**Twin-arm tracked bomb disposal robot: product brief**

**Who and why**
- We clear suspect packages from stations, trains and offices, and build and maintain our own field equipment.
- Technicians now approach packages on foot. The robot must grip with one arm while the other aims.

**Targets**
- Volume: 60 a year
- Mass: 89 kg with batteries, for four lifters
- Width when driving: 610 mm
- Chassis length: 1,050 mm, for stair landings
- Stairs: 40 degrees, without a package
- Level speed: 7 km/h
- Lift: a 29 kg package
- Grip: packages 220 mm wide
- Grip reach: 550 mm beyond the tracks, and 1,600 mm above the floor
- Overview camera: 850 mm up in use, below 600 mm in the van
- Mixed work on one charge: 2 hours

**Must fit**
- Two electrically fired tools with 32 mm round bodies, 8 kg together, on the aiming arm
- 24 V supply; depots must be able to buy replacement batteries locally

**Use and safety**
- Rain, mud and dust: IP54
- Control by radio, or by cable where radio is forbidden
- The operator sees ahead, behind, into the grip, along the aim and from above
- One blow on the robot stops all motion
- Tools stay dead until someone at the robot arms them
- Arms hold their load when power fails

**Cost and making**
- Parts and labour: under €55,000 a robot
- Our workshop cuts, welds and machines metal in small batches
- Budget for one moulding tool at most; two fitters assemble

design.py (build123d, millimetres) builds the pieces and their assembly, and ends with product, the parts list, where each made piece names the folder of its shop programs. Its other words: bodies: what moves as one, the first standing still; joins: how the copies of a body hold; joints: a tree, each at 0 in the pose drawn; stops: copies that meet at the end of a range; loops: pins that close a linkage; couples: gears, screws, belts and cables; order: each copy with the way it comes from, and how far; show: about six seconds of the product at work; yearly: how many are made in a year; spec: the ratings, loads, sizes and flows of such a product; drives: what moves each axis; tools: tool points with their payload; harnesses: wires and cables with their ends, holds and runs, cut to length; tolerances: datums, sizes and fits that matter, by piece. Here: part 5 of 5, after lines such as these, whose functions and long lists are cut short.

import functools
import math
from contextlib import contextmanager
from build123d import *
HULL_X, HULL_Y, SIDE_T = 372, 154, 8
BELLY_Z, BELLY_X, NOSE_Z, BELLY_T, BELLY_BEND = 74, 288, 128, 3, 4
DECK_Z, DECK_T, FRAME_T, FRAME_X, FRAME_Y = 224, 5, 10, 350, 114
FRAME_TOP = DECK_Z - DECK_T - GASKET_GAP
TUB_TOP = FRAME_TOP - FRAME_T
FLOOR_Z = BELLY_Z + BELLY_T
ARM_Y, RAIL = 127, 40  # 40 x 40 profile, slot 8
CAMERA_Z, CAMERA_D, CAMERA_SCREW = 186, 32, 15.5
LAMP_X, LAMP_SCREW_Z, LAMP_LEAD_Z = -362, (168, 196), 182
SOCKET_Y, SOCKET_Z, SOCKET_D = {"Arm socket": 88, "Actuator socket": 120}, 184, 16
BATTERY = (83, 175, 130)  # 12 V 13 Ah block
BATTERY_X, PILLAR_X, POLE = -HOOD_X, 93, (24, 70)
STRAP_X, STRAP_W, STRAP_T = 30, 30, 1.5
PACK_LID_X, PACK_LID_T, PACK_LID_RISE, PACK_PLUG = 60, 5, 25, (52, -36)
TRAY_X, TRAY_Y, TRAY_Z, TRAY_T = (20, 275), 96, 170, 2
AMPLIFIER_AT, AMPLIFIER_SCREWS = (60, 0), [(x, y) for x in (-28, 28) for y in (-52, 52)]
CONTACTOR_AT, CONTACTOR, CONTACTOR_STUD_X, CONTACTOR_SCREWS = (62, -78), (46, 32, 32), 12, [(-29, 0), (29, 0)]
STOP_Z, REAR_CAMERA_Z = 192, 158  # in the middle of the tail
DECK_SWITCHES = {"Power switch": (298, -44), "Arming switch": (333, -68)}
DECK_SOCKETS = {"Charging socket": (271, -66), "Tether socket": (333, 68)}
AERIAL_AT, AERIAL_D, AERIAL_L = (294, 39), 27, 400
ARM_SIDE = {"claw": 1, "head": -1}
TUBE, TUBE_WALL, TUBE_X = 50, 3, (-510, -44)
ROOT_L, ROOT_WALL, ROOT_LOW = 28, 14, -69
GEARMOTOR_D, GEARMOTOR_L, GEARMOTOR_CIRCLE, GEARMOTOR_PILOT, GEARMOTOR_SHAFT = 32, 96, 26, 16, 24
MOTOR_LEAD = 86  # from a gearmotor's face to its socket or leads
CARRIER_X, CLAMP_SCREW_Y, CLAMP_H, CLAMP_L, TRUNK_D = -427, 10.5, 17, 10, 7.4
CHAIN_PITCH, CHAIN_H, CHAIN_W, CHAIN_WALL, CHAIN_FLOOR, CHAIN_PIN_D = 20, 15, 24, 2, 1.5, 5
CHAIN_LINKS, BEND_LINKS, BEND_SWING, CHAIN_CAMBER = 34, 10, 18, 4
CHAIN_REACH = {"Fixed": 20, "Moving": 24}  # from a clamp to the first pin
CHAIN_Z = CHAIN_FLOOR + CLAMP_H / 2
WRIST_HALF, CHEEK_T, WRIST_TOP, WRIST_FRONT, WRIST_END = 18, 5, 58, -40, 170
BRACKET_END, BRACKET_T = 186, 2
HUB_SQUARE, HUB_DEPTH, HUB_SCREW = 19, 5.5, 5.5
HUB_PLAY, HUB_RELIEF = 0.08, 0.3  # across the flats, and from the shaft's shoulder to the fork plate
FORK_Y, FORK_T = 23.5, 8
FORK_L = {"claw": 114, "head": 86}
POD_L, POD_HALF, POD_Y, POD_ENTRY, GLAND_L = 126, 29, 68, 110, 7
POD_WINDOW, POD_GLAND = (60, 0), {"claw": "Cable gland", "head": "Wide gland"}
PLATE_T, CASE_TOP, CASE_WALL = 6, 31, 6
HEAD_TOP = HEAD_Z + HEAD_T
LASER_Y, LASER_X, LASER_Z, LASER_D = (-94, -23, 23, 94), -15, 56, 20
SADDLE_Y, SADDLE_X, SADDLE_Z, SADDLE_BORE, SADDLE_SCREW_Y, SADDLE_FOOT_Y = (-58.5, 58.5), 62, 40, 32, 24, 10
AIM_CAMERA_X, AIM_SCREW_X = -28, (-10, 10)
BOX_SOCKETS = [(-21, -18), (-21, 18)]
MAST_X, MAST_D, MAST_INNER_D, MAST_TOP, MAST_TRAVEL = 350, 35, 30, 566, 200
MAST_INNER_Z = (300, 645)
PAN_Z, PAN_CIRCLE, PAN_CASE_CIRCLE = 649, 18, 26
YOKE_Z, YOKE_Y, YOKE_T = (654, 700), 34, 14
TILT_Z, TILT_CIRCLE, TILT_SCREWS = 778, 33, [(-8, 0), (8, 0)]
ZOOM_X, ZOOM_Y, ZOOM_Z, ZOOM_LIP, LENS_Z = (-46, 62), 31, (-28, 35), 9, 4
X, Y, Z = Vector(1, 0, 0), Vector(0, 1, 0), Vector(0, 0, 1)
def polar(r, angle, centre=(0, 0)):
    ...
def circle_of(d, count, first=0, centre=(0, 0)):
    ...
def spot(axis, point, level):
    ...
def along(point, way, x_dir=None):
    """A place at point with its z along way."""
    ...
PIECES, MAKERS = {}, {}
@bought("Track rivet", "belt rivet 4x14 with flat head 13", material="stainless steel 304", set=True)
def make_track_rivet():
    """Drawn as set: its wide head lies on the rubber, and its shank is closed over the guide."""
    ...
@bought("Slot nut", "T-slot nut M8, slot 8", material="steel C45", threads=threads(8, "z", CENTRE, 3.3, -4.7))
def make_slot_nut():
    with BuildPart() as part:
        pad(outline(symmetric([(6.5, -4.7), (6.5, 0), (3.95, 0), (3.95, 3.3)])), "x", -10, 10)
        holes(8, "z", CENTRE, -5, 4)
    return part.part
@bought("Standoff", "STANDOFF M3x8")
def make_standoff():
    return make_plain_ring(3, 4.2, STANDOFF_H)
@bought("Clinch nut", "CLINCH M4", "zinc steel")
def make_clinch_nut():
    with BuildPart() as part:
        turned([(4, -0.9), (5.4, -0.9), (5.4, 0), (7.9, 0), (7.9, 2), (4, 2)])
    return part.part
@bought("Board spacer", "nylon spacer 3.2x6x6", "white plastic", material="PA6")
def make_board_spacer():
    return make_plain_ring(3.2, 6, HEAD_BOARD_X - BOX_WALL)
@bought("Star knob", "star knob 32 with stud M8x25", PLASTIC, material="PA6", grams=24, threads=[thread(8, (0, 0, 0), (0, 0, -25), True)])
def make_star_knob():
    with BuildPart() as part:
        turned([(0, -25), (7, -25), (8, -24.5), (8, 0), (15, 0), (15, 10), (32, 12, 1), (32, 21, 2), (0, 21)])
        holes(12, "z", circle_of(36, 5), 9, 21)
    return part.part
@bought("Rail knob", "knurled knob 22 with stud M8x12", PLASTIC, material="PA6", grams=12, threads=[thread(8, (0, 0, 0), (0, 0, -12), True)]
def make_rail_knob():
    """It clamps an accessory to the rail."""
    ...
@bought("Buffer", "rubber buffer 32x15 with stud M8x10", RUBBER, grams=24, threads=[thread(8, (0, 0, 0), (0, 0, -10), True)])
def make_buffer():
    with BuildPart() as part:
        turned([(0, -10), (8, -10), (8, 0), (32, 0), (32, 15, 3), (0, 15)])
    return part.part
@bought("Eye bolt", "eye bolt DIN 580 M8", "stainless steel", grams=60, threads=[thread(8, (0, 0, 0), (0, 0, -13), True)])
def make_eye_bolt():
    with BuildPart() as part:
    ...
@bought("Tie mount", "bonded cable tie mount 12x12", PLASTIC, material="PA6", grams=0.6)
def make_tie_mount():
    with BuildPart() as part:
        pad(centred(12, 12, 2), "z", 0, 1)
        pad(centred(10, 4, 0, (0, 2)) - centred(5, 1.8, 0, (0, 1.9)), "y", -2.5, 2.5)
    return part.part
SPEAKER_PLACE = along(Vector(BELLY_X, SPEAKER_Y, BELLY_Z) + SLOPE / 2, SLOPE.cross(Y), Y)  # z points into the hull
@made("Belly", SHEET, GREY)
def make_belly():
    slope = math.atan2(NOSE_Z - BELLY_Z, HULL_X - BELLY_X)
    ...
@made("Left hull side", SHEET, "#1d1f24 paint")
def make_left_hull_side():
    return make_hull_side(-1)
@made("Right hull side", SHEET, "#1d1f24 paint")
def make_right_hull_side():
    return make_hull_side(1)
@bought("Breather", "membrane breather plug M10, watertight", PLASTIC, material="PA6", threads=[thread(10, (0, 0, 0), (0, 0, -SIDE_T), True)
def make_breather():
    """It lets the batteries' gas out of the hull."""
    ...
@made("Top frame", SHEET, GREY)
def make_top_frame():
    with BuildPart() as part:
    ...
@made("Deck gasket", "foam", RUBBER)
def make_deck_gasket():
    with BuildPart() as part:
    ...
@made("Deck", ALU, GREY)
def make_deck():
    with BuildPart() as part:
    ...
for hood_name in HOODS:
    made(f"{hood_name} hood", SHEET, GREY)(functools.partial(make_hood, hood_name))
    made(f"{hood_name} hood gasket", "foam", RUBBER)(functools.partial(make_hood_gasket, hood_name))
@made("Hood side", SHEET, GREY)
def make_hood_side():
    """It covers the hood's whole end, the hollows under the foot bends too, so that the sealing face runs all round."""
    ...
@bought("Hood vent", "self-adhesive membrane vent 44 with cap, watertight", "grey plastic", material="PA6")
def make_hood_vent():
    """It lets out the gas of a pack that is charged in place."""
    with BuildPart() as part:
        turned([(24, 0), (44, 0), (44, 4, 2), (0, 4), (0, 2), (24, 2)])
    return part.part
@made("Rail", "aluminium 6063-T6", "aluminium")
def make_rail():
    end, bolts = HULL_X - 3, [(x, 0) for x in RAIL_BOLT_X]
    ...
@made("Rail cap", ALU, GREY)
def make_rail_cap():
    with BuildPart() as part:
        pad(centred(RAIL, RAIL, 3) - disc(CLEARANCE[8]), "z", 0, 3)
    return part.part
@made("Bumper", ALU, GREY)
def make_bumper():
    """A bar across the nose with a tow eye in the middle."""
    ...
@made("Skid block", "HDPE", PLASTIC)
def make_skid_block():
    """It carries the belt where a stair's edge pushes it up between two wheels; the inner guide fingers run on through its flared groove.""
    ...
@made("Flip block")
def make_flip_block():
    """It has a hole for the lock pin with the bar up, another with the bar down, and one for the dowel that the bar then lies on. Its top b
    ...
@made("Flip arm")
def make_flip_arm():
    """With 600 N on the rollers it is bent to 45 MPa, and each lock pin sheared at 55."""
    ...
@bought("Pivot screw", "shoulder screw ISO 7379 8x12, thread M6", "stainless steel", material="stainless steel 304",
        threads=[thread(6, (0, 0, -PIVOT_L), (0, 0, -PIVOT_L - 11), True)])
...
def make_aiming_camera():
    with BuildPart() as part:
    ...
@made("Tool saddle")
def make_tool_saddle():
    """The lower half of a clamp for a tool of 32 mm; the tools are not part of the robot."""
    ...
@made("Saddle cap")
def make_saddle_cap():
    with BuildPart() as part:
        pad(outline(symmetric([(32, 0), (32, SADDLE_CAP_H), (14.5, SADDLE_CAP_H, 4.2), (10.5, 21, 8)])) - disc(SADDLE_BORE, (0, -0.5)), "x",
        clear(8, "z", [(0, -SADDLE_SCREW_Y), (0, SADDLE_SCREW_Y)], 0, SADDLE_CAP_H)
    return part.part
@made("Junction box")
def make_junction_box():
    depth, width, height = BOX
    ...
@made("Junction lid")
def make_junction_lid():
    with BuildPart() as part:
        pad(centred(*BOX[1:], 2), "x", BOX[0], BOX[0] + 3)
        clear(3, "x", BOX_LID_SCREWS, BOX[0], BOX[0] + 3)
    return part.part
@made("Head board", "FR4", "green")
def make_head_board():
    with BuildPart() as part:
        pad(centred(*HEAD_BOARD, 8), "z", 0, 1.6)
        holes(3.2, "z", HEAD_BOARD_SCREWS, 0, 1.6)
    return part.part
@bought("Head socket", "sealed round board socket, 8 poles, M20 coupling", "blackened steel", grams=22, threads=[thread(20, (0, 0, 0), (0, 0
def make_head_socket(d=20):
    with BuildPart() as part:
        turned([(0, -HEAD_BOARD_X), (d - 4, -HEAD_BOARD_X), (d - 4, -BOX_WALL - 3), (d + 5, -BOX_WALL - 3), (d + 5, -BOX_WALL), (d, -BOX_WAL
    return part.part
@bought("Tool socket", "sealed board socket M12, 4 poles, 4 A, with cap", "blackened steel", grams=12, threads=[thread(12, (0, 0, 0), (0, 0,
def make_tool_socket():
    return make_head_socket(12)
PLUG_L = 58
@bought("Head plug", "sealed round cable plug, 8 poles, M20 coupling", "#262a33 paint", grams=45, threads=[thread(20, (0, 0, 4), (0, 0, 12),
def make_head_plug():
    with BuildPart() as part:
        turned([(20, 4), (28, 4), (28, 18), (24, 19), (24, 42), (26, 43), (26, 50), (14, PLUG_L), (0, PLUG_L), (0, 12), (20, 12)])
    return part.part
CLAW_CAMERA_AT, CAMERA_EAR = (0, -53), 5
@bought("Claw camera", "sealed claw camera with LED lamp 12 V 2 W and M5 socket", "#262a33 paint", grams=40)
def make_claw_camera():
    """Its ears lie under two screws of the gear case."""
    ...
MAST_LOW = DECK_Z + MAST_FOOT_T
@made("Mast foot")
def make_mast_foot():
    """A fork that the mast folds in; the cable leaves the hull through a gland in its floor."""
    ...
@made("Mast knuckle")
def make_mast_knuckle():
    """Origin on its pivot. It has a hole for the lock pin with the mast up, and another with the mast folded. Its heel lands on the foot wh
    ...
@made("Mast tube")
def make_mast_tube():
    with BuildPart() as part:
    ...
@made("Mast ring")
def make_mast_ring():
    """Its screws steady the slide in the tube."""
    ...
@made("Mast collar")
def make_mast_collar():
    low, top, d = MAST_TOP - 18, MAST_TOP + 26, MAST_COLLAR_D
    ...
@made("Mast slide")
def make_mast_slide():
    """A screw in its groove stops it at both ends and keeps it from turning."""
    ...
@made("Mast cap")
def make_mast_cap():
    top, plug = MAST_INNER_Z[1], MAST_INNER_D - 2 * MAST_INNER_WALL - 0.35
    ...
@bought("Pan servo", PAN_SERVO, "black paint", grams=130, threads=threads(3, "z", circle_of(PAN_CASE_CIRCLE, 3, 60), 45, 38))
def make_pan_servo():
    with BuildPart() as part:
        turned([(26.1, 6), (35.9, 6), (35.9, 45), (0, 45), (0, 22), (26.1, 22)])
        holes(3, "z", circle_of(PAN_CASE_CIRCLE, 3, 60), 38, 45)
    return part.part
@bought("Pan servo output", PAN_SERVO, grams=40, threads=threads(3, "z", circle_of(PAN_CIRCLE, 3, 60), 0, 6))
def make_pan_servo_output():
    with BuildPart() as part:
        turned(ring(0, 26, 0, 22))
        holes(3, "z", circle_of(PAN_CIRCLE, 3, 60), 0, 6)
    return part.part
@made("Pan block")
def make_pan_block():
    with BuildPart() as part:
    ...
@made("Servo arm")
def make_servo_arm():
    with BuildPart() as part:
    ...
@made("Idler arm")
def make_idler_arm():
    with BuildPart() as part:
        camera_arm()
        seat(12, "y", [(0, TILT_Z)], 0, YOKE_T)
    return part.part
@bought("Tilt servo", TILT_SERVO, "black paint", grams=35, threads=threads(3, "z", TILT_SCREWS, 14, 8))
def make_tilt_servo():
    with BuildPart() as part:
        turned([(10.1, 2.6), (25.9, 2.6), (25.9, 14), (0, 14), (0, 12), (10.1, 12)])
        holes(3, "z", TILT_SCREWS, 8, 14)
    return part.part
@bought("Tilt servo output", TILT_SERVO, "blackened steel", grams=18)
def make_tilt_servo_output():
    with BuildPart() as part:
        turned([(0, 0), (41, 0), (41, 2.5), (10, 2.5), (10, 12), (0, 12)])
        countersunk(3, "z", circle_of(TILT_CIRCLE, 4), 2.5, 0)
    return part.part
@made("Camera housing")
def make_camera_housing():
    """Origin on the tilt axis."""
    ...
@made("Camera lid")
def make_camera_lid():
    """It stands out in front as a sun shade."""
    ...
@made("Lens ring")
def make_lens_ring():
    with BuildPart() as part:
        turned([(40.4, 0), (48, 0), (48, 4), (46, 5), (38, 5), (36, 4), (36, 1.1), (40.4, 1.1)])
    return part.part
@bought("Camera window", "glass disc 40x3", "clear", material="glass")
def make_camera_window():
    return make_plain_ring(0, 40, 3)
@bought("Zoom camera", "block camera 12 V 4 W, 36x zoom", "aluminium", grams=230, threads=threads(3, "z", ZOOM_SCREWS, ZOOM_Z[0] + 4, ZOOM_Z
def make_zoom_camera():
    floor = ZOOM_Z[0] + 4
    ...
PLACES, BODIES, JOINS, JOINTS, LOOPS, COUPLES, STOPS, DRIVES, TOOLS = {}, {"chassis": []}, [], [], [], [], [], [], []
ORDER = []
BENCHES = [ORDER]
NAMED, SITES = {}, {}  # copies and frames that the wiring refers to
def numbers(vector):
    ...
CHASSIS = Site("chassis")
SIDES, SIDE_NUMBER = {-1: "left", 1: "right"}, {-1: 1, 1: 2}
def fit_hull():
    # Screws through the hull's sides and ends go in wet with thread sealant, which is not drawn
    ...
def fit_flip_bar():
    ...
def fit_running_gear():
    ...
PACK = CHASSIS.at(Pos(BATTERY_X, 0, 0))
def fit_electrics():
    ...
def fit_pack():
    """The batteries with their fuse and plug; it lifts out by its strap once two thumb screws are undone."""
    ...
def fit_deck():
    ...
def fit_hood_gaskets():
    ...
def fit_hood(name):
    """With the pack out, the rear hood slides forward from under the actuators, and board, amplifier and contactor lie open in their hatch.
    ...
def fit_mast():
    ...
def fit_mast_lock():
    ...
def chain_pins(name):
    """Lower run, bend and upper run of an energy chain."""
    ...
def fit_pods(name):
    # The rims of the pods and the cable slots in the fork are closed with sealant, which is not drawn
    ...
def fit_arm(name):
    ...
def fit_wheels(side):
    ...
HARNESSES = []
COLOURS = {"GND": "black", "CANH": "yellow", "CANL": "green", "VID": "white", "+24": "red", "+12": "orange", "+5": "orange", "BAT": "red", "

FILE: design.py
SIGNAL, BRANCH, SERVICE, POWER, MAIN = "AWG26 flex", "AWG22 flex", "AWG20 silicone", "AWG16 silicone", "AWG6 silicone"
SCREENED, TRUNK = "0.14 screened cable", "0.14 screened robot cable"


def cores(nets, amps, first, second):
    """Net, both pins, colour and current of each; the pins count from 1 unless first and second list them."""
    return [[net, str(first[n] if first else n + 1), str(second[n] if second else n + 1),
             next((c for start, c in COLOURS.items() if net.startswith(start)), "blue"),
             0.05 if net.startswith(("CAN", "VID", "AUDIO", "TX", "RX", "ENC", "POT", "LINE")) else amps] for n, net in enumerate(nets.split())]


class Harness:
    """It is laid after the last step so far, unless another is named."""

    def __init__(self, name, after=None):
        self.ends, self.holds, self.runs, self.wires = {}, {}, [], []
        self.entry = {"name": name, "after": after or BENCHES[-1][-1]["put"][0], "ends": self.ends, "holds": self.holds, "runs": self.runs, "wires": self.wires}
        HARNESSES.append(self.entry)

    def end(self, name, site, on, by, at, out, row=None, **more):
        self.ends[name] = {"on": on, "by": by, "at": site.point(*at), "out": site.way(out), **({"row": site.way(row)} if row else {}), **more}

    def board(self, ref, name="board", **more):
        self.ends[name] = {"board": "Control board-1", "ref": ref, **more}

    def grip(self, name, site, by, at, way):
        self.holds[name] = {"by": by, "at": site.point(*at), "along": site.way(way)}

    def tie(self, name, site, on, at, up, way, d):
        """A cable tie round a bundle of diameter d, on a mount that is bonded to the face at this point."""
        mount = (site.inside if on == "Top frame-1" else site).put("Tie mount", along(at, up, way), up, 160 if on == "Belly-1" else 4, glue=on)
        self.entry["after"] = mount
        self.holds[name] = {"tie": mount, "at": site.point(*(Vector(at) + up * (4 + d / 2))), "along": site.way(way)}

    def run(self, site, *via, cover=None):
        via = [site.point(*v) if isinstance(v, tuple) else v for v in via]
        self.runs.append({"via": via, "cover": cover} if cover else via)

    def splice(self, name, site, at, way):
        self.ends[name] = {"by": "splice", "body": site.body, "at": site.point(*at), "along": site.way(way)}

    def connect(self, a, b, nets, size=SIGNAL, amps=0.5, first=None, second=None, colour=None):
        """One wire a net."""
        for net, start, end, shade, load in cores(nets, amps, first, second):
            self.wires.append([net, f"{a}.{start}", f"{b}.{end}", f"{size} {colour or shade}", load])

    def cable(self, a, b, nets, kind, d, amps=0.5, first=None, second=None, heavy=()):
        """One jacketed cable; heavy lists section and current of its first cores."""
        rows = cores(nets, amps, first, second)
        for row, (section, load) in zip(rows, heavy):
            row[3:] = f"{row[3]} {section} mm2", load
        self.entry.setdefault("cables", []).append({"kind": f"{len(rows)}x{kind}", "d": d, "from": a, "to": b, "cores": rows})


TRAY_TOP = TRAY_Z + TRAY_T
AMPLIFIER, SWITCHGEAR = CHASSIS.at(Pos(*AMPLIFIER_AT, TRAY_TOP)), CHASSIS.at(Pos(*CONTACTOR_AT, TRAY_TOP + CONTACTOR[2]))


PACK_TOP = FLOOR_Z + STRAP_T + BATTERY[2]


def pack_plug(h, out, other, **more):
    h.end("plug", PACK, "Battery-1", "SB50", (*PACK_PLUG, PACK_TOP + 8.5), out, Y, mates=f"{other}.plug", amps=120, **more)


def wire_pack():
    pole = lambda block, side: (block * (BATTERY[0] / 2 + POLE[0]), side * POLE[1], PACK_TOP + 3)
    for n, (s, where) in enumerate(((1, "Rear"), (-1, "Front"))):
        h = Harness(f"{where} link")
        h.end("pole", PACK, f"Battery-{n + 1}", "ring M6", pole(s, 1), (-3 * s, -4, 0), Z)
        h.end("fuse", PACK, "Main fuse-1", "ring M5", (15 * s, 0, BAR_Z + 18), (3 * s, 4, 0), Z)
        h.run(PACK, "pole", 67, "fuse")
        h.connect("pole", "fuse", f"BAT_{where.upper()}", MAIN, 80)
    h = Harness("Pack")
    pack_plug(h, -X, "Supply")
    h.end("plus", PACK, "Battery-1", "ring M6", pole(1, -1), (-6, -1, 0), Z)
    h.end("minus", PACK, "Battery-2", "ring M6", pole(-1, -1), (1, 2, 0), Z)
    h.run(PACK, "plus", 120, (15, -77, 214), (-8, -58, 215), "plug")
    h.run(PACK, "minus", 97, (-40, -36, 215), "plug")
    h.connect("plus", "plug", "BAT_PLUS", MAIN, 80)
    h.connect("minus", "plug", "GND", MAIN, 80, second=(2,))


def wire_supply():
    c, h = CHASSIS, Harness("Supply")
    pack_plug(h, X, "Pack", after="@battery pack")
    h.end("minus", AMPLIFIER, "Drive amplifier-1", "ring M5", (*AMPLIFIER_STUDS[0], 22), -X, Z)
    h.end("in", SWITCHGEAR, "Contactor-1", "ring M6", (*CONTACTOR_STUDS[0], FUSE_NUT_H), (-3, 1, 0), Z)
    h.run(c, "plug", 85, (0, -31, 207), "minus")
    h.run(c, "plug", 96, (0, -56, 211), "in")
    h.connect("plug", "in", "BAT_PLUS", MAIN, 80)
    h.connect("plug", "minus", "GND", MAIN, 80, first=(2,))
    h = Harness("Amplifier supply")
    h.end("out", SWITCHGEAR, "Contactor-1", "ring M6", (*CONTACTOR_STUDS[1], 0), (-1, 6, 0), Z)
    h.end("plus", AMPLIFIER, "Drive amplifier-1", "ring M5", (*AMPLIFIER_STUDS[1], 22), (1, -6, 0), Z)
    h.run(c, "out", 83, "plus")
    h.connect("out", "plus", "+24V", MAIN, 80)
    h = Harness("Board supply")  # like all leads in this hatch it stays below the deck's face, so that the hood can slide over it
    h.board("J1")
    for n, (end, net) in enumerate((("minus", "GND"), ("plus", "+24V"))):
        h.end(end, AMPLIFIER, "Drive amplifier-1", "ring M5", (*OUTLET_STUDS[n], 22), X, Z)
        h.run(c, end, 59, "board")
        h.connect(end, "board", net, "AWG10 silicone", 40, second=(n + 1,))
    h = Harness("Service")
    h.board("J13")
    h.end("fuse", SWITCHGEAR, "Service fuse-1", "lead", (8 - CONTACTOR_STUD_X, 22, -9), X)
    h.end("coil", SWITCHGEAR, "Contactor-1", "lead", (CONTACTOR[0] / 2, 0, -8), X)
    h.run(c, "board", 105, (126, -72, 214), (100, -60, 200), "fuse")
    h.run(c, "board", 75, (124, -77, 214), "coil")
    h.connect("board", "fuse", "BAT_FUSED", SERVICE, 3)
    h.connect("board", "coil", "COIL GND", BRANCH, 0.13, first=(3, 4))
    h = Harness("Stop")
    h.board("J14")
    h.end("switch", c, "Stop switch-1", "solder", (HULL_X - 28, 0, STOP_Z), -X, Y, pitch=3)
    h.tie("tray", c, "Electronics tray-1", (255, 8, TRAY_TOP), Z, X, 3)
    h.run(c, "board", 88, (210, 9, 209), (232, 10, 196), "tray", 98, "switch", cover="sleeve")
    h.connect("board", "switch", "RUN_ON STOP_LOOP STOP_LOOP COIL", amps=0.13)


def wire_deck():
    """Soldered on the bench, and plugged into the control board through the hatch once the deck is on."""
    c, h = CHASSIS, Harness("Deck")
    h.board("J11", after="@deck")
    h.end("charger", c, "Charging socket-1", "solder", (*DECK_SOCKETS["Charging socket"], DECK_Z - 13), -Z, Y, pitch=4)
    for end, (switch, at) in zip(("power", "key"), DECK_SWITCHES.items()):
        h.end(end, c, f"{switch}-1", "solder", (*at, DECK_Z - 22), -Z, Y, pitch=3)
    h.tie("deck", c, "Deck-1", (240, -66, DECK_Z - DECK_T), -Z, X, 5)
    h.run(c, "board", 48, (215, -71, 213), "deck", 46, (260, -66, 198), "charger")
    h.run(c, "deck", 85, (262, -52, 198), (284, -45, 187), "power")
    h.run(c, "deck", 115, (265, -76, 198), (316, -71, 186), "key")
    h.connect("board", "charger", "CHARGER GND", SERVICE, 3, first=(1, 5))
    h.connect("board", "power", "RUN RUN_ON GND", BRANCH, 0.15, first=(2, 6, 7))
    h.connect("board", "key", "KEY_IN KEY_OUT", BRANCH, 2, first=(4, 8))
    h = Harness("Tether")
    h.board("J12", after="@deck", keyed="each reaches only its own header")
    h.end("socket", c, "Tether socket-1", "solder", (*DECK_SOCKETS["Tether socket"], DECK_Z - 13), -Z, Y, pitch=2)
    h.tie("deck", c, "Deck-1", (262, 72, DECK_Z - DECK_T), -Z, X, 2.8)
    h.run(c, "board", 70, (222, 73, 210), "deck", 100, (292, 70, 200), (316, 68, 187), "socket")
    h.cable("board", "socket", "LINE_A LINE_B", "0.14 cable", 2.8)

def wire_drives():
    c = CHASSIS
    for hand in SIDES.values():
        h = Harness(f"{hand.title()} motor")
        h.end("motor", SITES[f"{hand} motor"], NAMED[f"{hand} motor"][0], "lead", (-46, 0, -107), -X)
        if hand == "left":
            h.end("amplifier", AMPLIFIER, "Drive amplifier-1", "ferrule", (10, 46, 15), Y, X, pitch=6)
            h.tie("rear", c, "Electronics tray-1", (235, 88, TRAY_TOP), Z, X, 11)
            h.tie("front", c, "Electronics tray-1", (120, 88, TRAY_TOP), Z, X, 11)
            h.run(c, "motor", 170, (296, 45, 145), (288, 85, 176), "rear", 116, "front", 73, "amplifier")
        else:
            h.end("amplifier", AMPLIFIER, "Drive amplifier-1", "ferrule", (-32, 0, 15), -X, Y, pitch=6)
            h.run(c, "motor", 151, (15, -12, 126), (-10, -3, 158), "amplifier")
        h.connect("motor", "amplifier", f"M1_{hand} M2_{hand}", "AWG10 silicone", 49)
        h.cable("motor", "amplifier", f"BRAKE1_{hand} BRAKE2_{hand} +5V GND ENC_A_{hand} ENC_B_{hand}", SCREENED, 4.6, 0.5, range(3, 9), range(3, 9))
    h = Harness("Drive bus")
    h.end("amplifier", AMPLIFIER, "Drive amplifier-1", "JST XH 2", (24, -15, 22), Z, Y)
    h.board("J5")
    h.run(c, "amplifier", 66, (104, -15, 213), "board", cover="twisted")
    h.connect("amplifier", "board", "CANH CANL")


ARM_NETS = {"claw": "+24V_CLAW_SLIDE GND +24V_CLAW_WRIST GND +24V_CLAW_TURN GND +24V_CLAW_GRIP GND +12V_ARMS GND CANH CANL VID_CLAW".split(),
            "head": "+24V_HEAD_SLIDE GND +24V_HEAD_WRIST GND +24V_HEAD_TURN GND TOOL_A TOOL_B +12V_ARMS GND CANH CANL VID_AIM1 VID_AIM2".split()}
ARM_HEADER = (1, 8, 3, 10, 5, 12, 7, 14, 2, 9, 4, 11, 6, 13)  # the same, as pins of the control board's header
SERVO_PINS, CAN_PINS, SERVO_AMPS = {"slide": (1, 2), "bend": (3, 4), "turn": (5, 6), "grip": (7, 8)}, (11, 12), 2.9


def arm_nets(name, pins):
    return " ".join(ARM_NETS[name][pin - 1] for pin in pins)


def wire_speaker():
    c, h = CHASSIS, Harness("Speaker")
    h.end("radio", c, "Radio-1", "JST XH 2", (22, 48, FLOOR_Z + 30), Z, Y)
    h.end("speaker", c.at(SPEAKER_PLACE), "Loudspeaker-1", "lead", (0, 0, BELLY_T + 18), Z)
    for name, x in (("front", 60), ("middle", 166), ("rear", 272)):
        h.tie(name, c, "Belly-1", (x, 82, FLOOR_Z), Z, X, 2.4)
    h.run(c, "radio", 105, (24, 60, 128), (28, 82, 104), "front", 110, (114, 82, 79.2), "middle", 110, (218, 82, 79.2), "rear", 110, (290, 84, 110), (300, 72, 140), "speaker")
    h.connect("radio", "speaker", "SPEAKER_A SPEAKER_B")


def wire_hull():
    c, ledge, edge = CHASSIS, FRAME_Y + 7, FRAME_TOP - 6
    h = Harness("Radio")
    h.end("radio", c, "Radio-1", "JST XH 8", (-8, -46, FLOOR_Z + 30), Z, Y)
    h.board("J8", keyed="each reaches only its own header")
    h.tie("frame", c, "Top frame-1", (45, -FRAME_Y, edge), Y, X, 5)
    h.run(c, "radio", 160, (-6, -70, 165), (10, -102, 202), "frame", 200, (90, -100, 213), (114, -72, 215), "board")
    h.cable("board", "radio", "+12V_RADIO GND TX RX VIDEO AUDIO LINE_A LINE_B", SCREENED, 5)
    h = Harness("Aerial")
    h.end("radio", c, "Radio-1", "SMA", (-8, 48, FLOOR_Z + 30), Z)
    h.end("aerial", c, "Aerial socket-1", "SMA", (*AERIAL_AT, DECK_Z - 15), -Z)
    for name, x in (("front", 50), ("middle", 120), ("rear", 250)):
        h.tie(name, c, "Top frame-1", (x, FRAME_Y, edge), -Y, X, 3)
    h.run(c, "radio", 145, (0, 75, 180), "front", 71, "middle", 131, "rear", 145, (292, 88, 195), (300, 56, 172), (293, 34, 176), "aerial")
    h.entry["cables"] = [{"kind": "coax RG316", "d": 2.5, "from": "radio", "to": "aerial"}]
    h = Harness("Nose")
    h.board("J6", fitted_in_place=True, keyed="each reaches only its own header")
    h.end("camera", c, "Drive camera-1", "lead", (BELLY_T + 14 - HULL_X, 6, CAMERA_Z), X)
    for n, (s, hand) in enumerate(SIDES.items()):
        h.end(hand, c, f"Drive lamp-{n + 1}", "M8 3", (LAMP_X, s * HULL_Y, LAMP_LEAD_Z), Y * -s)
        h.tie(f"{hand} tie", c, "Top frame-1", (-FRAME_X - 7, s * 72, TUB_TOP), -Z, Y, 5)
        h.cable("board", hand, f"+12V_LAMP{n + 1} LAMP", "0.14 cable", 2.8, first=(5 + 2 * n, 6 + 2 * n), second=(1, 3))
    for name, x in (("front", -272), ("middle", -124), ("rear", 24)):
        h.tie(name, c, "Top frame-1", (x, ledge, TUB_TOP), -Z, X, 6.5)
    h.run(c, "left", 57, "left tie", 146, (-352, 0, 203), "right tie", 112, "front")
    h.run(c, "camera", 96, (-334, 28, 192), "right tie")
    h.run(c, "right", 112, (-348, 102, 190), "front")
    h.run(c, "front", 149, "middle", 149, "rear", 150, (90, 86, 208), (125, 75, 215), "board")
    h.cable("board", "camera", "+12V_FRONT GND VID_FRONT AUDIO", SCREENED, 3.6)
    h = Harness("Rear camera")
    h.board("J7")
    h.end("camera", c, "Drive camera-2", "lead", (HULL_X - BELLY_T - 14, 9, REAR_CAMERA_Z), -X)
    h.run(c, "camera", 185, (285, 18, 190), (228, 14, 212), "board")
    h.cable("board", "camera", "+12V_REAR GND VID_REAR", SCREENED, 3.4)
    for n, (name, s) in enumerate(ARM_SIDE.items()):
        h, arm, own_side = Harness(f"{name.title()} socket"), name.upper(), "each reaches only the header on its own side"
        h.board(f"J{n + 2}", keyed=own_side, amps=13)  # high-current contacts
        h.board(f"J{n + 9}", "servos", keyed=own_side)
        h.tie("ledge", c, "Top frame-1", (300, s * ledge, TUB_TOP), -Z, X, 10)
        h.run(c, "board", 170, (229, s * 27, 213), (247, s * 34, 198), (250, s * 62, 184), (258, s * 96, 192), "ledge")
        h.run(c, "servos", 125, (226, s * 58, 208), (236, s * 76, 200), (256, s * 104, 199), "ledge")
        h.run(c, "ledge", 75, "arm")
        h.run(c, "ledge", 65, "actuators")
        count = len(ARM_NETS[name])
        for end, (socket, y), cups in zip(("arm", "actuators"), SOCKET_Y.items(), (circle_of(11, 11) + circle_of(5, count - 11), circle_of(10, 8))):
            h.end(end, c, f"{socket}-{SIDE_NUMBER[s]}", "solder", (HULL_X - 13, s * y, SOCKET_Z), -X, Y,
                  pins={str(k + 1): c.point(HULL_X - 13, s * y + u, SOCKET_Z + v) for k, (u, v) in enumerate(cups)})
        h.connect("board", "actuators", f"{arm}_A {arm}_A {arm}_B {arm}_B", POWER, 5, (1, 2, 5, 6))
        h.connect("board", "actuators", f"POT_{arm}_TOP POT_{arm}_LOW POT_{arm}1 POT_{arm}2", "AWG24 flex", first=range(8, 12), second=range(5, 9))
        for pins, size, amps in ((range(1, 9), BRANCH, SERVO_AMPS), (range(9, count + 1), SIGNAL, 0.9)):
            h.connect("servos", "arm", arm_nets(name, pins), size, amps, [ARM_HEADER[pin - 1] for pin in pins], pins)


def start_mast_cable():
    h = Harness("Mast")  # it lies coiled in the mast, and stretches as that is drawn out
    h.board("J4", fitted_in_place=True)
    h.tie("tray", CHASSIS, "Electronics tray-1", (255, -6, TRAY_TOP), Z, X, 3.6)
    return h


def wire_mast(h):
    # In the sleeves of mast, wrists and head the CAN and video wires are twisted pairs
    c, pan, tilt, nets = CHASSIS, SITES["camera fork"], SITES["mast camera"], "+12V_MAST GND CANH CANL VID_MAST"
    h.entry["after"] = ORDER[-1]["put"][0]
    h.end("pan", SITES["mast"], "Pan servo output-1", "lead", (0, 0, PAN_Z), -Z)
    h.grip("gland", c, NAMED["mast gland"], (MAST_X, 0, MAST_LOW + 4), Z)
    coil = [(*polar(7.5, 90 * k, (MAST_X, 0)), z) for k, z in enumerate(range(MAST_INNER_Z[0] - 10, MAST_INNER_Z[1] - 25, 8))]
    h.run(c, "board", 60, (229, -3, 202), "tray", 135, (300, -14, 186), (336, -10, 207), "gland")
    h.run(c, "gland", 630, *coil, "pan", cover="sleeve")
    h.connect("board", "pan", nets, amps=1.2)
    h = Harness("Camera fork")  # its hole in the pan block is potted with sealant, which is not drawn
    h.end("pan", pan, "Pan servo-1", "lead", (0, 0, PAN_Z + 45), Z)
    h.end("tilt", pan, "Tilt servo-1", "solder", (0, -YOKE_Y - 5, TILT_Z - 13), -Z, X, pitch=1.3)
    h.run(pan, "pan", 103, (0, -8, 703), (0, -28, 704), (0, -YOKE_Y - 5, 720), "tilt", cover="sleeve")
    h.connect("pan", "tilt", nets, amps=0.8)
    h = Harness("Zoom camera", after="Zoom camera-1")
    h.end("tilt", tilt, "Tilt servo output-1", "lead", (0, -ZOOM_Y, 0), Y)
    h.end("camera", tilt, "Zoom camera-1", "JST GH 5", (36, 0, 14), X, Y)
    h.run(tilt, "tilt", 85, (10, -22.5, 2), (40, -21, 8), (51, -10, 12), "camera")
    h.connect("tilt", "camera", nets, amps=0.4)


def wire_servo(h, end, motor, arm):
    """A gearmotor's four wires leave its side near the rear, and go to the nearest splice."""
    case, z, pins = NAMED[motor][0], -MOTOR_LEAD, SERVO_PINS[end]
    if "telescope" in motor:
        h.end(end, SITES[motor], case, "M8 4", (SOCKET_R, 0, z), X, exit=SITES[motor].way(-Z), fitted_in_place=True)
        h.cable("splice", end, arm_nets(arm, pins + CAN_PINS), "0.34 cable", 4.7, SERVO_AMPS, first=pins + CAN_PINS)
        return
    if "wrist" in motor:
        h.end(end, SITES[motor], case, "lead", (GEARMOTOR_D / 2, 0, z), X)
    else:
        h.end(end, SITES[motor], case, "JST XH 4", (SOCKET_R, 0, z), X, Z, fitted_in_place=True, keyed="all are alike on the bus")
    h.connect("wrist splice", end, arm_nets(arm, pins), BRANCH, 1.5 if end == "turn" else SERVO_AMPS, first=pins, colour="black")
    h.connect("wrist splice", end, "CANH CANL", first=CAN_PINS, second=(3, 4), colour="black")


def tail_plug(h, name, socket):
    side = ARM_SIDE[name]
    h.end("plug", CHASSIS, f"{socket}-{SIDE_NUMBER[side]}", "M17 17" if socket == "Arm socket" else "M17 8", (HULL_X + 8, side * SOCKET_Y[socket], SOCKET_Z), X,
          exit=[0, 0, 1], fitted_in_place=True, keyed=f"insert coded for the {name}'s {socket.lower()}")


def wire_shoulder(name):
    side, net = ARM_SIDE[name], name.upper()
    base, h = SITES[f"{name} base"], Harness(f"{name.title()} shoulder")
    tail_plug(h, name, "Actuator socket")
    rail, out, low = f"Rail-{SIDE_NUMBER[side]}", side * (RAIL / 2 + 4 + TRUNK_D / 2), POST_LOW - 9.5
    h.tie("yoke", base, rail, (-255, 10.5 * side, POST_LOW), Z, X, 9)
    for tie, x in (("foot", -5), ("rail", -125)):
        h.tie(tie, base, rail, (x, side * RAIL / 2, low), Y * side, X, TRUNK_D)
    h.splice("splice", base, (-155, out, low), -X)
    h.run(base, "plug", 142, (48, 12 * side, low + 8), "foot", 120.3, "rail", 30.2, "splice", 108, (-205, out, low + 15), "yoke")
    h.cable("plug", "splice", f"{net}_A {net}_A {net}_B {net}_B POT_{net}_TOP POT_{net}_LOW POT_{net}1 POT_{net}2", "0.14 cable", TRUNK_D, 0.05, heavy=[(1, 5)] * 4)
    for n, (s, hand) in enumerate(SIDES.items()):
        case = SITES[f"{name} {hand} actuator"]
        h.end(hand, case, NAMED[case.body][0], "lead", (13, 0, 50), -X)
        h.run(case, hand, 158, (-8, -8 * s, 42), (-6, -36 * s, 26), (28, -48 * s, 2), "yoke")
        h.cable("splice", hand, f"{net}_A {net}_B POT_{net}_TOP POT_{net}_LOW POT_{net}{n + 1}", "0.14 robot cable", 5.8, 0.05, (1 + n, 3 + n, 5, 6, 7 + n), heavy=[(1, 5)] * 2)


def wire_arm(name):
    side, h = ARM_SIDE[name], Harness(f"{name.title()} arm")
    base, arm, wrist, fork = (SITES[f"{name} {part}"] for part in ("base", "arm", "wrist", "fork"))
    pod, d, top = fork.at(Pos(-FORK_L[name], 0, 0)), TRUNK_D, TUBE / 2 + CHAIN_Z
    tail_plug(h, name, "Arm socket")
    h.splice("splice", arm, (-205, 0, -46), (-2, 0, 1))
    h.splice("wrist splice", wrist, (146, 0, WRIST_TOP + BRACKET_T + CHAIN_Z), -X)
    h.tie("root", arm, NAMED[f"{name} root"], (-31, -13 * side, ROOT_LOW), -Z, X, d)
    for tie, x, y, way in (("rear", -260, 0, X), ("middle", -335, 0, X), ("front", -412, 12, (1, -1, 0))):
        h.tie(tie, arm, NAMED[f"{name} tube"], (x, y, -TUBE / 2), -Z, way, d)
    h.grip("fixed", arm, NAMED[f"{name} fixed clamp"], (CARRIER_X, 0, top), X)
    h.grip("moving", wrist, NAMED[f"{name} moving clamp"], (WRIST_END - 6, 0, WRIST_TOP + BRACKET_T + CHAIN_Z), X)
    h.tie("wrist", wrist, NAMED[f"{name} sleeve"], (116, 9, WRIST_TOP), Z, (-1, 1, 0), 5)
    h.grip("gland", pod, f"{POD_GLAND[name]}-1", (POD_ENTRY, POD_Y + 4, 4), Y)
    h.run(base, "plug", 300, (76, -18 * side, -74), (42, -4 * side, -35), "root")
    h.run(arm, "root", 179, (-120, -15 * side, -64), "splice", 58, "rear", 75.2, "middle", 81, "front", 176,
          (-440, 45, -28), (-463, 57, 0), (-469, 32, 28), (-450, 5, 35), "fixed")
    h.run(arm, "fixed", CHAIN_LINKS * CHAIN_PITCH + sum(CHAIN_REACH.values()), *((x, 0, z) for x, z in chain_pins(name)), "moving")
    h.run(wrist, "moving", 18, "wrist splice", 24, "bend")
    h.run(wrist, "wrist splice", 33, "wrist", {"claw": 240, "head": 225}[name], (80, 60, 88), (35, 110, 50), "gland", cover={"claw": "sleeve", "head": "spiral"}[name])
    h.run(arm, "splice", 78, "slide")
    h.run(pod, "gland", 55, (107, 51, 13), (97, 48, 22.5), "turn")
    for a, b, start in (("plug", "splice", 1), ("splice", "wrist splice", 3)):
        pins = range(start, len(ARM_NETS[name]) + 1)
        h.cable(a, b, arm_nets(name, pins), TRUNK, d, first=pins, second=pins, heavy=[(0.34, SERVO_AMPS)] * (9 - start) + [(0.25, 0.9)] * 2)
    wire_servo(h, "slide", f"{name} telescope motor", name)
    wire_servo(h, "bend", f"{name} wrist motor", name)
    wire_servo(h, "turn", {"claw": "claw roll motor", "head": "head rotation motor"}[name], name)
    channel = (109, 48, 7), (98, 37, 18), (70, 36, 20), (42, 36, 20), (22, 27, 14)
    {"claw": wire_claw, "head": wire_head}[name](h, pod, channel)


def wire_claw(h, pod, channel):
    unit = SITES["claw unit"]
    h.holds["fork"] = {"at": pod.point(14, 2, 2), "along": pod.way((0, -5, -3))}
    h.end("camera", unit, "Claw camera-1", "M5 3", (16, CLAW_CAMERA_AT[1] + 5, CASE_TOP + 8.6), X, fitted_in_place=True)
    h.tie("case", unit, NAMED["claw case"], (37, -15, 18), X, (0, 1, -1), 3)
    h.run(pod, "gland", 160, *channel, "fork", 115, (22, -27, -14), (42, -36, -20), (76, -44, -22), "grip")
    h.run(unit, "fork", 86, (8, -14, -18), (34, -4, -12), "case", 58, (47, -30, 31), (52, -42, 38), "camera", cover="sleeve")
    wire_servo(h, "grip", "grip motor", "claw")
    h.connect("wrist splice", "camera", "+12V_ARMS GND VID_CLAW", amps=0.2, first=(9, 10, 13))


def wire_head(h, pod, channel):
    head, box = SITES["head"], SITES["box"]
    h.end("box", box, "Head socket-1", "M17 8", (-PLUG_L, *BOX_SOCKETS[0]), -X, drawn="Head plug-1", fitted_in_place=True, keyed="insert coded A")
    h.grip("hub", head, NAMED["head gland"], (0, 0, HEAD_TOP + 4), Z)
    h.tie("table", head, "Head plate-1", (14, -37, HEAD_TOP), Z, Y, 4.2)
    h.run(pod, "gland", 230, *channel, (12, 12, 5), (5, 0, 0), (-30, 0, 0), "hub")
    h.run(head, "hub", 70, (7, -4, 164), (14, -18, 156), "table", 170, (22, -76, 144), (23, -90, 128), (8, -92, 105), (-10, -98, 85), (2, -106, 73), "box", cover="sleeve")
    h.connect("wrist splice", "box", "TOOL_A TOOL_B", "AWG24 flex", 2, first=(7, 8))
    h.connect("wrist splice", "box", arm_nets("head", range(9, 15)), amps=0.9, first=range(9, 15), second=range(3, 9), colour="black")
    h = Harness("Sights")
    h.end("box", box, "Head socket-2", "M17 8", (-PLUG_L, *BOX_SOCKETS[1]), -X, drawn="Head plug-2", keyed="insert coded B")
    for tie, y in (("left", -102), ("middle", -36), ("right", 8)):
        h.tie(tie, head, "Head plate-1", (32, y, HEAD_TOP), Z, Y, 7)
    h.run(head, "box", 95, (6, -116, 112), (12, -130, 132), (28, -121, 146), "left", 66.5, "middle", 44.5, "right", cover="sleeve")
    for n, (y, tie, length) in enumerate(zip(LASER_Y, ("left", "middle", "right", "right"), (75, 76, 76, 122))):
        h.end(f"laser {n + 1}", head, f"Aiming laser-{n + 1}", "lead", (LASER_X + 42, y, HEAD_TOP + LASER_Z), X)
        h.run(head, tie, length, (40, min(y + 8, 70), 165), (42, y, 188), f"laser {n + 1}")
        h.cable("box", f"laser {n + 1}", "+12V_LASER BEAM", "0.14 cable", 2.6, amps=0.1, first=(5, 6) if y < 0 else (7, 8))
    for n, (y, tie) in enumerate(zip(SADDLE_Y, ("left", "right"))):
        h.end(f"camera {n + 1}", head, f"Aiming camera-{n + 1}", "lead", (AIM_CAMERA_X + 18, y, HEAD_TOP + 13), X)
        h.run(head, tie, 73, f"camera {n + 1}")
        h.cable("box", f"camera {n + 1}", f"+12V_SIGHT GND VID_AIM{n + 1}", SCREENED, 3.4, amps=0.25, first=(1, 2, 3 + n))


def fit_robot():
    fit_hull()
    fit_flip_bar()
    fit_running_gear()
    fit_electrics()
    wire_supply()
    wire_drives()
    wire_hull()
    mast_cable = start_mast_cable()
    fit_deck()
    fit_mast()
    wire_mast(mast_cable)
    fit_hood_gaskets()
    for name in ARM_SIDE:
        fit_arm(name)
        wire_shoulder(name)
        wire_arm(name)
        fit_pods(name)
    fit_hood("Electronics")
    fit_pack()
    fit_hood("Battery")
    fit_mast_lock()
    for side in SIDES:
        fit_wheels(side)
    CHASSIS.step([CHASSIS.copy("Aerial", Pos(*AERIAL_AT, DECK_Z))], path=[[0, 0, 45], [-50, -AERIAL_AT[1], 0], [0, 0, 300]])

def copies(piece):
    return [place * MAKERS[piece]() for place in PLACES[piece]]


fit_robot()

# ======== Faces that are held closer than the mill's routine: each group is finished in one set-up, and gauged


def held_to(band, points):
    return [{"at": numbers(point), "place": band} for point in points]


HUB_MIDDLE = FORK_Y + HUB_DEPTH / 2
TOLERANCES = {
    "Wrist shaft": {"datums": [[0, 0, FORK_Y + HUB_DEPTH], [0, 12.5, 0]],
                    "features": held_to(0.015, [spot("z", p, s * HUB_MIDDLE) for p in circle_of(HUB_SQUARE - HUB_PLAY, 4) for s in SIDES])},
    **{f"{name.title()} fork plate": {"datums": [[0, FORK_Y + HUB_DEPTH, 0], [-length, HUB_MIDDLE, 0]],
                                      "features": held_to(0.02, [spot("y", p, HUB_MIDDLE) for p in circle_of(HUB_SQUARE, 4)])}
       for name, length in FORK_L.items()},
}

if __name__ == "__main__":
    assembly = Compound(children=[
        *copies("Belly"),  # Belly
        *copies("Left hull side"),  # Left hull side
        *copies("Right hull side"),  # Right hull side
        *copies("Top frame"),  # Top frame
        *copies("Dowel 5x12"),  # Dowel 5x12
        *copies("Breather"),  # Breather
        *copies("Skid block"),  # Skid block
        *copies("Button screw M8x30"),  # Button screw M8x30
        *copies("Drive lamp"),  # Drive lamp
        *copies("Bumper"),  # Bumper
        *copies("Button screw M8x40"),  # Button screw M8x40
        *copies("Nut M8"),  # Nut M8
        *copies("Eye bolt"),  # Eye bolt
        *copies("Stop switch"),  # Stop switch
        *copies("Nut M16"),  # Nut M16
        *copies("Stop button"),  # Stop button
        *copies("Drive camera"),  # Drive camera
        *copies("Button screw M3x8"),  # Button screw M3x8
        *copies("Arm socket"),  # Arm socket
        *copies("Actuator socket"),  # Actuator socket
        *copies("Flip block"),  # Flip block
        *copies("Wide washer M6"),  # Wide washer M6
        *copies("Button screw M6x16"),  # Button screw M6x16
        *copies("Hard dowel 5x24"),  # Hard dowel 5x24
        *copies("Flip bar"),  # Flip bar
        *copies("Flip roller"),  # Flip roller
        *copies("Flip arm"),  # Flip arm
        *copies("Button screw M8x20"),  # Button screw M8x20
        *copies("Pivot screw"),  # Pivot screw
        *copies("Plunger body"),  # Plunger body
        *copies("Plunger pin"),  # Plunger pin
        *copies("Chain tensioner"),  # Chain tensioner
        *copies("Cap screw M6x50"),  # Cap screw M6x50
        *copies("Set screw M8x40"),  # Set screw M8x40
        *copies("Chain shoe"),  # Chain shoe
        *copies("Wide washer M8"),  # Wide washer M8
        *copies("Bearing carrier"),  # Bearing carrier
        *copies("Bearing 6004 outer"),  # Bearing 6004 outer
        *copies("Bearing 6004 inner"),  # Bearing 6004 inner
        *copies("Bearing spacer"),  # Bearing spacer
        *copies("Axle seal"),  # Axle seal
        *copies("Axle"),  # Axle
        *copies("Sprocket shim"),  # Sprocket shim
        *copies("Key 6x6x40"),  # Key 6x6x40
        *copies("Cap screw M5x16"),  # Cap screw M5x16
        *copies("Sprocket spacer"),  # Sprocket spacer
        *copies("Front sprocket"),  # Front sprocket
        *copies("Button screw M8x16"),  # Button screw M8x16
        *copies("Axle sprocket"),  # Axle sprocket
        *copies("Drive sprocket"),  # Drive sprocket
        *copies("Left motor mount"),  # Left motor mount
        *copies("Drive motor"),  # Drive motor
        *copies("Drive motor shaft"),  # Drive motor shaft
        *copies("Countersunk screw M6x20"),  # Countersunk screw M6x20
        *copies("Motor sprocket"),  # Motor sprocket
        *copies("End washer"),  # End washer
        *copies("Countersunk screw M6x16"),  # Countersunk screw M6x16
        *copies("Chain cam"),  # Chain cam
        *copies("Hex screw M8x30"),  # Hex screw M8x30
        *copies("Axle chain"),  # Axle chain
        *copies("Left motor chain"),  # Left motor chain
        *copies("Right motor mount"),  # Right motor mount
        *copies("Right motor chain"),  # Right motor chain
        *copies("Radio"),  # Radio
        *copies("Bonded seal M5"),  # Bonded seal M5
        *copies("Button screw M5x12"),  # Button screw M5x12
        *copies("Loudspeaker"),  # Loudspeaker
        *copies("Tie mount"),  # Tie mount
        *copies("Electronics tray"),  # Electronics tray
        *copies("Standoff"),  # Standoff
        *copies("Clinch nut"),  # Clinch nut
        *copies("Tray pillar"),  # Tray pillar
        *copies("Button screw M4x10"),  # Button screw M4x10
        *copies("Contactor"),  # Contactor
        *copies("Drive amplifier"),  # Drive amplifier
        *copies("Button screw M4x12"),  # Button screw M4x12
        *copies("Service fuse"),  # Service fuse
        *copies("Control board"),  # Control board
        *copies("Button screw M3x6"),  # Button screw M3x6
        *copies("Bonded seal M4"),  # Bonded seal M4
        *copies("Battery tray"),  # Battery tray
        *copies("Battery pillar"),  # Battery pillar
        *copies("Button screw M5x20"),  # Button screw M5x20
        *copies("Deck gasket"),  # Deck gasket
        *copies("Gasket stop M6"),  # Gasket stop M6
        *copies("Gasket stop M8"),  # Gasket stop M8
        *copies("Deck"),  # Deck
        *copies("Aerial socket"),  # Aerial socket
        *copies("Charging socket"),  # Charging socket
        *copies("Tether socket"),  # Tether socket
        *copies("Power switch"),  # Power switch
        *copies("Arming switch"),  # Arming switch
        *copies("Countersunk screw M5x16"),  # Countersunk screw M5x16
        *copies("Rail"),  # Rail
        *copies("Slot nut"),  # Slot nut
        *copies("Rail knob"),  # Rail knob
        *copies("Cap screw M6x45"),  # Cap screw M6x45
        *copies("Rail cap"),  # Rail cap
        *copies("Buffer"),  # Buffer
        *copies("Mast foot"),  # Mast foot
        *copies("Button screw M8x25"),  # Button screw M8x25
        *copies("Small gland"),  # Small gland
        *copies("Mast knuckle"),  # Mast knuckle
        *copies("Mast tube"),  # Mast tube
        *copies("Mast ring"),  # Mast ring
        *copies("Mast collar"),  # Mast collar
        *copies("Button screw M4x6"),  # Button screw M4x6
        *copies("Pan block"),  # Pan block
        *copies("Pan servo"),  # Pan servo
        *copies("Pan servo output"),  # Pan servo output
        *copies("Countersunk screw M3x12"),  # Countersunk screw M3x12
        *copies("Mast cap"),  # Mast cap
        *copies("Cap screw M3x20"),  # Cap screw M3x20
        *copies("Mast slide"),  # Mast slide
        *copies("Button screw M4x8"),  # Button screw M4x8
        *copies("Idler arm"),  # Idler arm
        *copies("Button screw M4x20"),  # Button screw M4x20
        *copies("Pilot bush"),  # Pilot bush
        *copies("Camera housing"),  # Camera housing
        *copies("Dowel 8x14"),  # Dowel 8x14
        *copies("Camera window"),  # Camera window
        *copies("Lens ring"),  # Lens ring
        *copies("Tilt servo"),  # Tilt servo
        *copies("Tilt servo output"),  # Tilt servo output
        *copies("Countersunk screw M3x6"),  # Countersunk screw M3x6
        *copies("Zoom camera"),  # Zoom camera
        *copies("Countersunk screw M3x8"),  # Countersunk screw M3x8
        *copies("Servo arm"),  # Servo arm
        *copies("Camera lid"),  # Camera lid
        *copies("Countersunk screw M3x10"),  # Countersunk screw M3x10
        *copies("Cap screw M6x10"),  # Cap screw M6x10
        *copies("Star knob"),  # Star knob
        *copies("Battery hood gasket"),  # Battery hood gasket
        *copies("Gasket stop M4"),  # Gasket stop M4
        *copies("Electronics hood gasket"),  # Electronics hood gasket
        *copies("Actuator yoke"),  # Actuator yoke
        *copies("Countersunk screw M8x20"),  # Countersunk screw M8x20
        *copies("Post foot"),  # Post foot
        *copies("Countersunk screw M8x25"),  # Countersunk screw M8x25
        *copies("Outer tube"),  # Outer tube
        *copies("Left lever plate"),  # Left lever plate
        *copies("Right lever plate"),  # Right lever plate
        *copies("Shoulder bush"),  # Shoulder bush
        *copies("Rod bush"),  # Rod bush
        *copies("Side plate"),  # Side plate
        *copies("Claw inner tube"),  # Claw inner tube
        *copies("Lead nut"),  # Lead nut
        *copies("Guide block"),  # Guide block
        *copies("Stop sleeve"),  # Stop sleeve
        *copies("Countersunk screw M5x12"),  # Countersunk screw M5x12
        *copies("Collar"),  # Collar
        *copies("Guide bush"),  # Guide bush
        *copies("Dowel 5x8"),  # Dowel 5x8
        *copies("Collar guard"),  # Collar guard
        *copies("Collar rest"),  # Collar rest
        *copies("Root gear case"),  # Root gear case
        *copies("Bearing 3000 outer"),  # Bearing 3000 outer
        *copies("Bearing 3000 inner"),  # Bearing 3000 inner
        *copies("Bearing retainer"),  # Bearing retainer
        *copies("Telescope gearmotor"),  # Telescope gearmotor
        *copies("Telescope gearmotor shaft"),  # Telescope gearmotor shaft
        *copies("Countersunk screw M3x20"),  # Countersunk screw M3x20
        *copies("Lead screw"),  # Lead screw
        *copies("Key 3x3x8"),  # Key 3x3x8
        *copies("Lead gear"),  # Lead gear
        *copies("Wide washer M5"),  # Wide washer M5
        *copies("Lead pinion"),  # Lead pinion
        *copies("Root cover"),  # Root cover
        *copies("Lever block"),  # Lever block
        *copies("Tail bar"),  # Tail bar
        *copies("Buffer stem"),  # Buffer stem
        *copies("Button screw M5x16"),  # Button screw M5x16

        *copies("Countersunk screw M4x16"),  # Countersunk screw M4x16
        *copies("Claw wrist case"),  # Claw wrist case
        *copies("Bearing 7002 outer"),  # Bearing 7002 outer
        *copies("Bearing 7002 inner"),  # Bearing 7002 inner
        *copies("Claw worm"),  # Claw worm
        *copies("Bearing 71804 outer"),  # Bearing 71804 outer
        *copies("Bearing 71804 inner"),  # Bearing 71804 inner
        *copies("Worm shim"),  # Worm shim
        *copies("Worm cap"),  # Worm cap
        *copies("Tube saddle"),  # Tube saddle
        *copies("Wrist motor plate"),  # Wrist motor plate
        *copies("Motor sleeve"),  # Motor sleeve
        *copies("Wrist gearmotor"),  # Wrist gearmotor
        *copies("Wrist gearmotor shaft"),  # Wrist gearmotor shaft
        *copies("Lead grommet"),  # Lead grommet
        *copies("Wrist end block"),  # Wrist end block
        *copies("Wrist shaft"),  # Wrist shaft
        *copies("Key 8x7x25"),  # Key 8x7x25
        *copies("Claw worm wheel"),  # Claw worm wheel
        *copies("Left claw cheek"),  # Left claw cheek
        *copies("Bearing 6905 outer"),  # Bearing 6905 outer
        *copies("Bearing 6905 inner"),  # Bearing 6905 inner
        *copies("Countersunk screw M4x12"),  # Countersunk screw M4x12
        *copies("Countersunk screw M5x20"),  # Countersunk screw M5x20
        *copies("Right claw cheek"),  # Right claw cheek
        *copies("Chain bracket"),  # Chain bracket
        *copies("Claw fork plate"),  # Claw fork plate
        *copies("Fixed chain end"),  # Fixed chain end
        *copies("Carrier clamp"),  # Carrier clamp
        *copies("Cap screw M3x22"),  # Cap screw M3x22
        *copies("Moving chain end"),  # Moving chain end
        *copies("Cap screw M3x25"),  # Cap screw M3x25
        *copies("Energy chain link"),  # Energy chain link
        *copies("Claw gear case"),  # Claw gear case
        *copies("Grease cap"),  # Grease cap
        *copies("Roller bearing outer"),  # Roller bearing outer
        *copies("Roller bearing inner"),  # Roller bearing inner
        *copies("Cap screw M3x14"),  # Cap screw M3x14
        *copies("Spindle gear"),  # Spindle gear
        *copies("Palm block"),  # Palm block
        *copies("Thrust bush"),  # Thrust bush
        *copies("Cap screw M3x12"),  # Cap screw M3x12
        *copies("Grip screw"),  # Grip screw
        *copies("Grip gear"),  # Grip gear
        *copies("Claw motor plate"),  # Claw motor plate
        *copies("Turning gearmotor"),  # Turning gearmotor
        *copies("Turning gearmotor shaft"),  # Turning gearmotor shaft
        *copies("Pinion"),  # Pinion
        *copies("Grip gearmotor"),  # Grip gearmotor
        *copies("Grip gearmotor shaft"),  # Grip gearmotor shaft
        *copies("Cap screw M4x30"),  # Cap screw M4x30
        *copies("Claw camera"),  # Claw camera
        *copies("Cap screw M4x35"),  # Cap screw M4x35
        *copies("Cap screw M4x40"),  # Cap screw M4x40
        *copies("Grip nut"),  # Grip nut
        *copies("Die block"),  # Die block
        *copies("Hard dowel 5x16"),  # Hard dowel 5x16
        *copies("Palm bridge"),  # Palm bridge
        *copies("Hard dowel 6x32"),  # Hard dowel 6x32
        *copies("Finger tip"),  # Finger tip
        *copies("Grip pad"),  # Grip pad
        *copies("Tip lip"),  # Tip lip
        *copies("Finger"),  # Finger
        *copies("Finger bush"),  # Finger bush
        *copies("Finger link"),  # Finger link
        *copies("Dowel 5x24"),  # Dowel 5x24
        *copies("Palm plate"),  # Palm plate
        *copies("Hard dowel 8x32"),  # Hard dowel 8x32
        *copies("Shoulder pin"),  # Shoulder pin
        *copies("Left shoulder post"),  # Left shoulder post
        *copies("Right shoulder post"),  # Right shoulder post
        *copies("Hex screw M6x25"),  # Hex screw M6x25
        *copies("Actuator"),  # Actuator
        *copies("Actuator rod"),  # Actuator rod
        *copies("Actuator pin"),  # Actuator pin
        *copies("Hex screw M6x12"),  # Hex screw M6x12
        *copies("Motor pod"),  # Motor pod
        *copies("Pod cover"),  # Pod cover
        *copies("Blanking plug"),  # Blanking plug
        *copies("Cable gland"),  # Cable gland
        *copies("Head inner tube"),  # Head inner tube
        *copies("Head wrist case"),  # Head wrist case
        *copies("Head worm"),  # Head worm
        *copies("Head worm wheel"),  # Head worm wheel
        *copies("Left head cheek"),  # Left head cheek
        *copies("Right head cheek"),  # Right head cheek
        *copies("Head fork plate"),  # Head fork plate
        *copies("Head gear case"),  # Head gear case
        *copies("Head motor plate"),  # Head motor plate
        *copies("Plate grommet"),  # Plate grommet
        *copies("Head plate"),  # Head plate
        *copies("Head hub"),  # Head hub
        *copies("Laser holder"),  # Laser holder
        *copies("Countersunk screw M4x20"),  # Countersunk screw M4x20
        *copies("Aiming camera"),  # Aiming camera
        *copies("Tool saddle"),  # Tool saddle
        *copies("Countersunk screw M3x16"),  # Countersunk screw M3x16
        *copies("Aiming laser"),  # Aiming laser
        *copies("Set screw M4x4"),  # Set screw M4x4
        *copies("Saddle cap"),  # Saddle cap
        *copies("Junction box"),  # Junction box
        *copies("Head socket"),  # Head socket
        *copies("Tool socket"),  # Tool socket
        *copies("Panel nut M20"),  # Panel nut M20
        *copies("Panel nut M12"),  # Panel nut M12
        *copies("Board spacer"),  # Board spacer
        *copies("Head board"),  # Head board
        *copies("Button screw M3x12"),  # Button screw M3x12
        *copies("Junction lid"),  # Junction lid
        *copies("Button screw M4x16"),  # Button screw M4x16
        *copies("Head plug"),  # Head plug
        *copies("Wide gland"),  # Wide gland
        *copies("Electronics hood"),  # Electronics hood
        *copies("Hood side"),  # Hood side
        *copies("Battery"),  # Battery
        *copies("Battery bar"),  # Battery bar
        *copies("Battery pad"),  # Battery pad
        *copies("Main fuse"),  # Main fuse
        *copies("Lid spacer"),  # Lid spacer
        *copies("Pack lid"),  # Pack lid
        *copies("Button screw M4x35"),  # Button screw M4x35
        *copies("Pack strap"),  # Pack strap
        *copies("Thumb screw M5x16"),  # Thumb screw M5x16
        *copies("Battery hood"),  # Battery hood
        *copies("Hood vent"),  # Hood vent
        *copies("Thumb screw M4x10"),  # Thumb screw M4x10
        *copies("Rim"),  # Rim
        *copies("Tyre"),  # Tyre
        *copies("Hex screw M8x12"),  # Hex screw M8x12
        *copies("Track"),  # Track
        *copies("Track guide"),  # Track guide
        *copies("Track rivet"),  # Track rivet
        *copies("Aerial"),  # Aerial
    ])

product = {
    "name": "Twin-arm tracked bomb disposal robot",
    "yearly": 60,
    "pieces": {name: PIECES[name] for name in PLACES},
    "bodies": BODIES,
    "joins": JOINS,
    "joints": JOINTS,
    "stops": STOPS,
    "loops": LOOPS,
    "couples": COUPLES,
    "drives": DRIVES,
    "tools": TOOLS,
    "harnesses": HARNESSES,
    "order": ORDER,
    "tolerances": TOLERANCES,
    "show": [
        {"move": {"left rear wheel": 180, "right rear wheel": 180}, "seconds": 1},  # the tracks run only with the head ahead
        {"move": {"claw shoulder": -10, "claw wrist": -25, "claw roll": 90, "grip": GRIP_RANGE[0],
                  "camera tilt": -20, "head tilt": 20, "head rotation": -25}, "seconds": 2},
        {"move": {"grip": 7}, "seconds": 0.8},
        {"move": {"claw shoulder": 45, "claw telescope": -300, "claw wrist": -35, "camera tilt": 25, "camera pan": -20,
                  "head shoulder": 25, "head telescope": 200, "head rotation": 40}, "seconds": 2.2},
        {"move": {"claw roll": 180, "camera pan": 160, "camera tilt": 0, "head tilt": -20}, "seconds": 1.5},
    ],
    "spec": {"grams": 89000, "size": [None, 610, None], "volts": 24, "ip": 54},
}
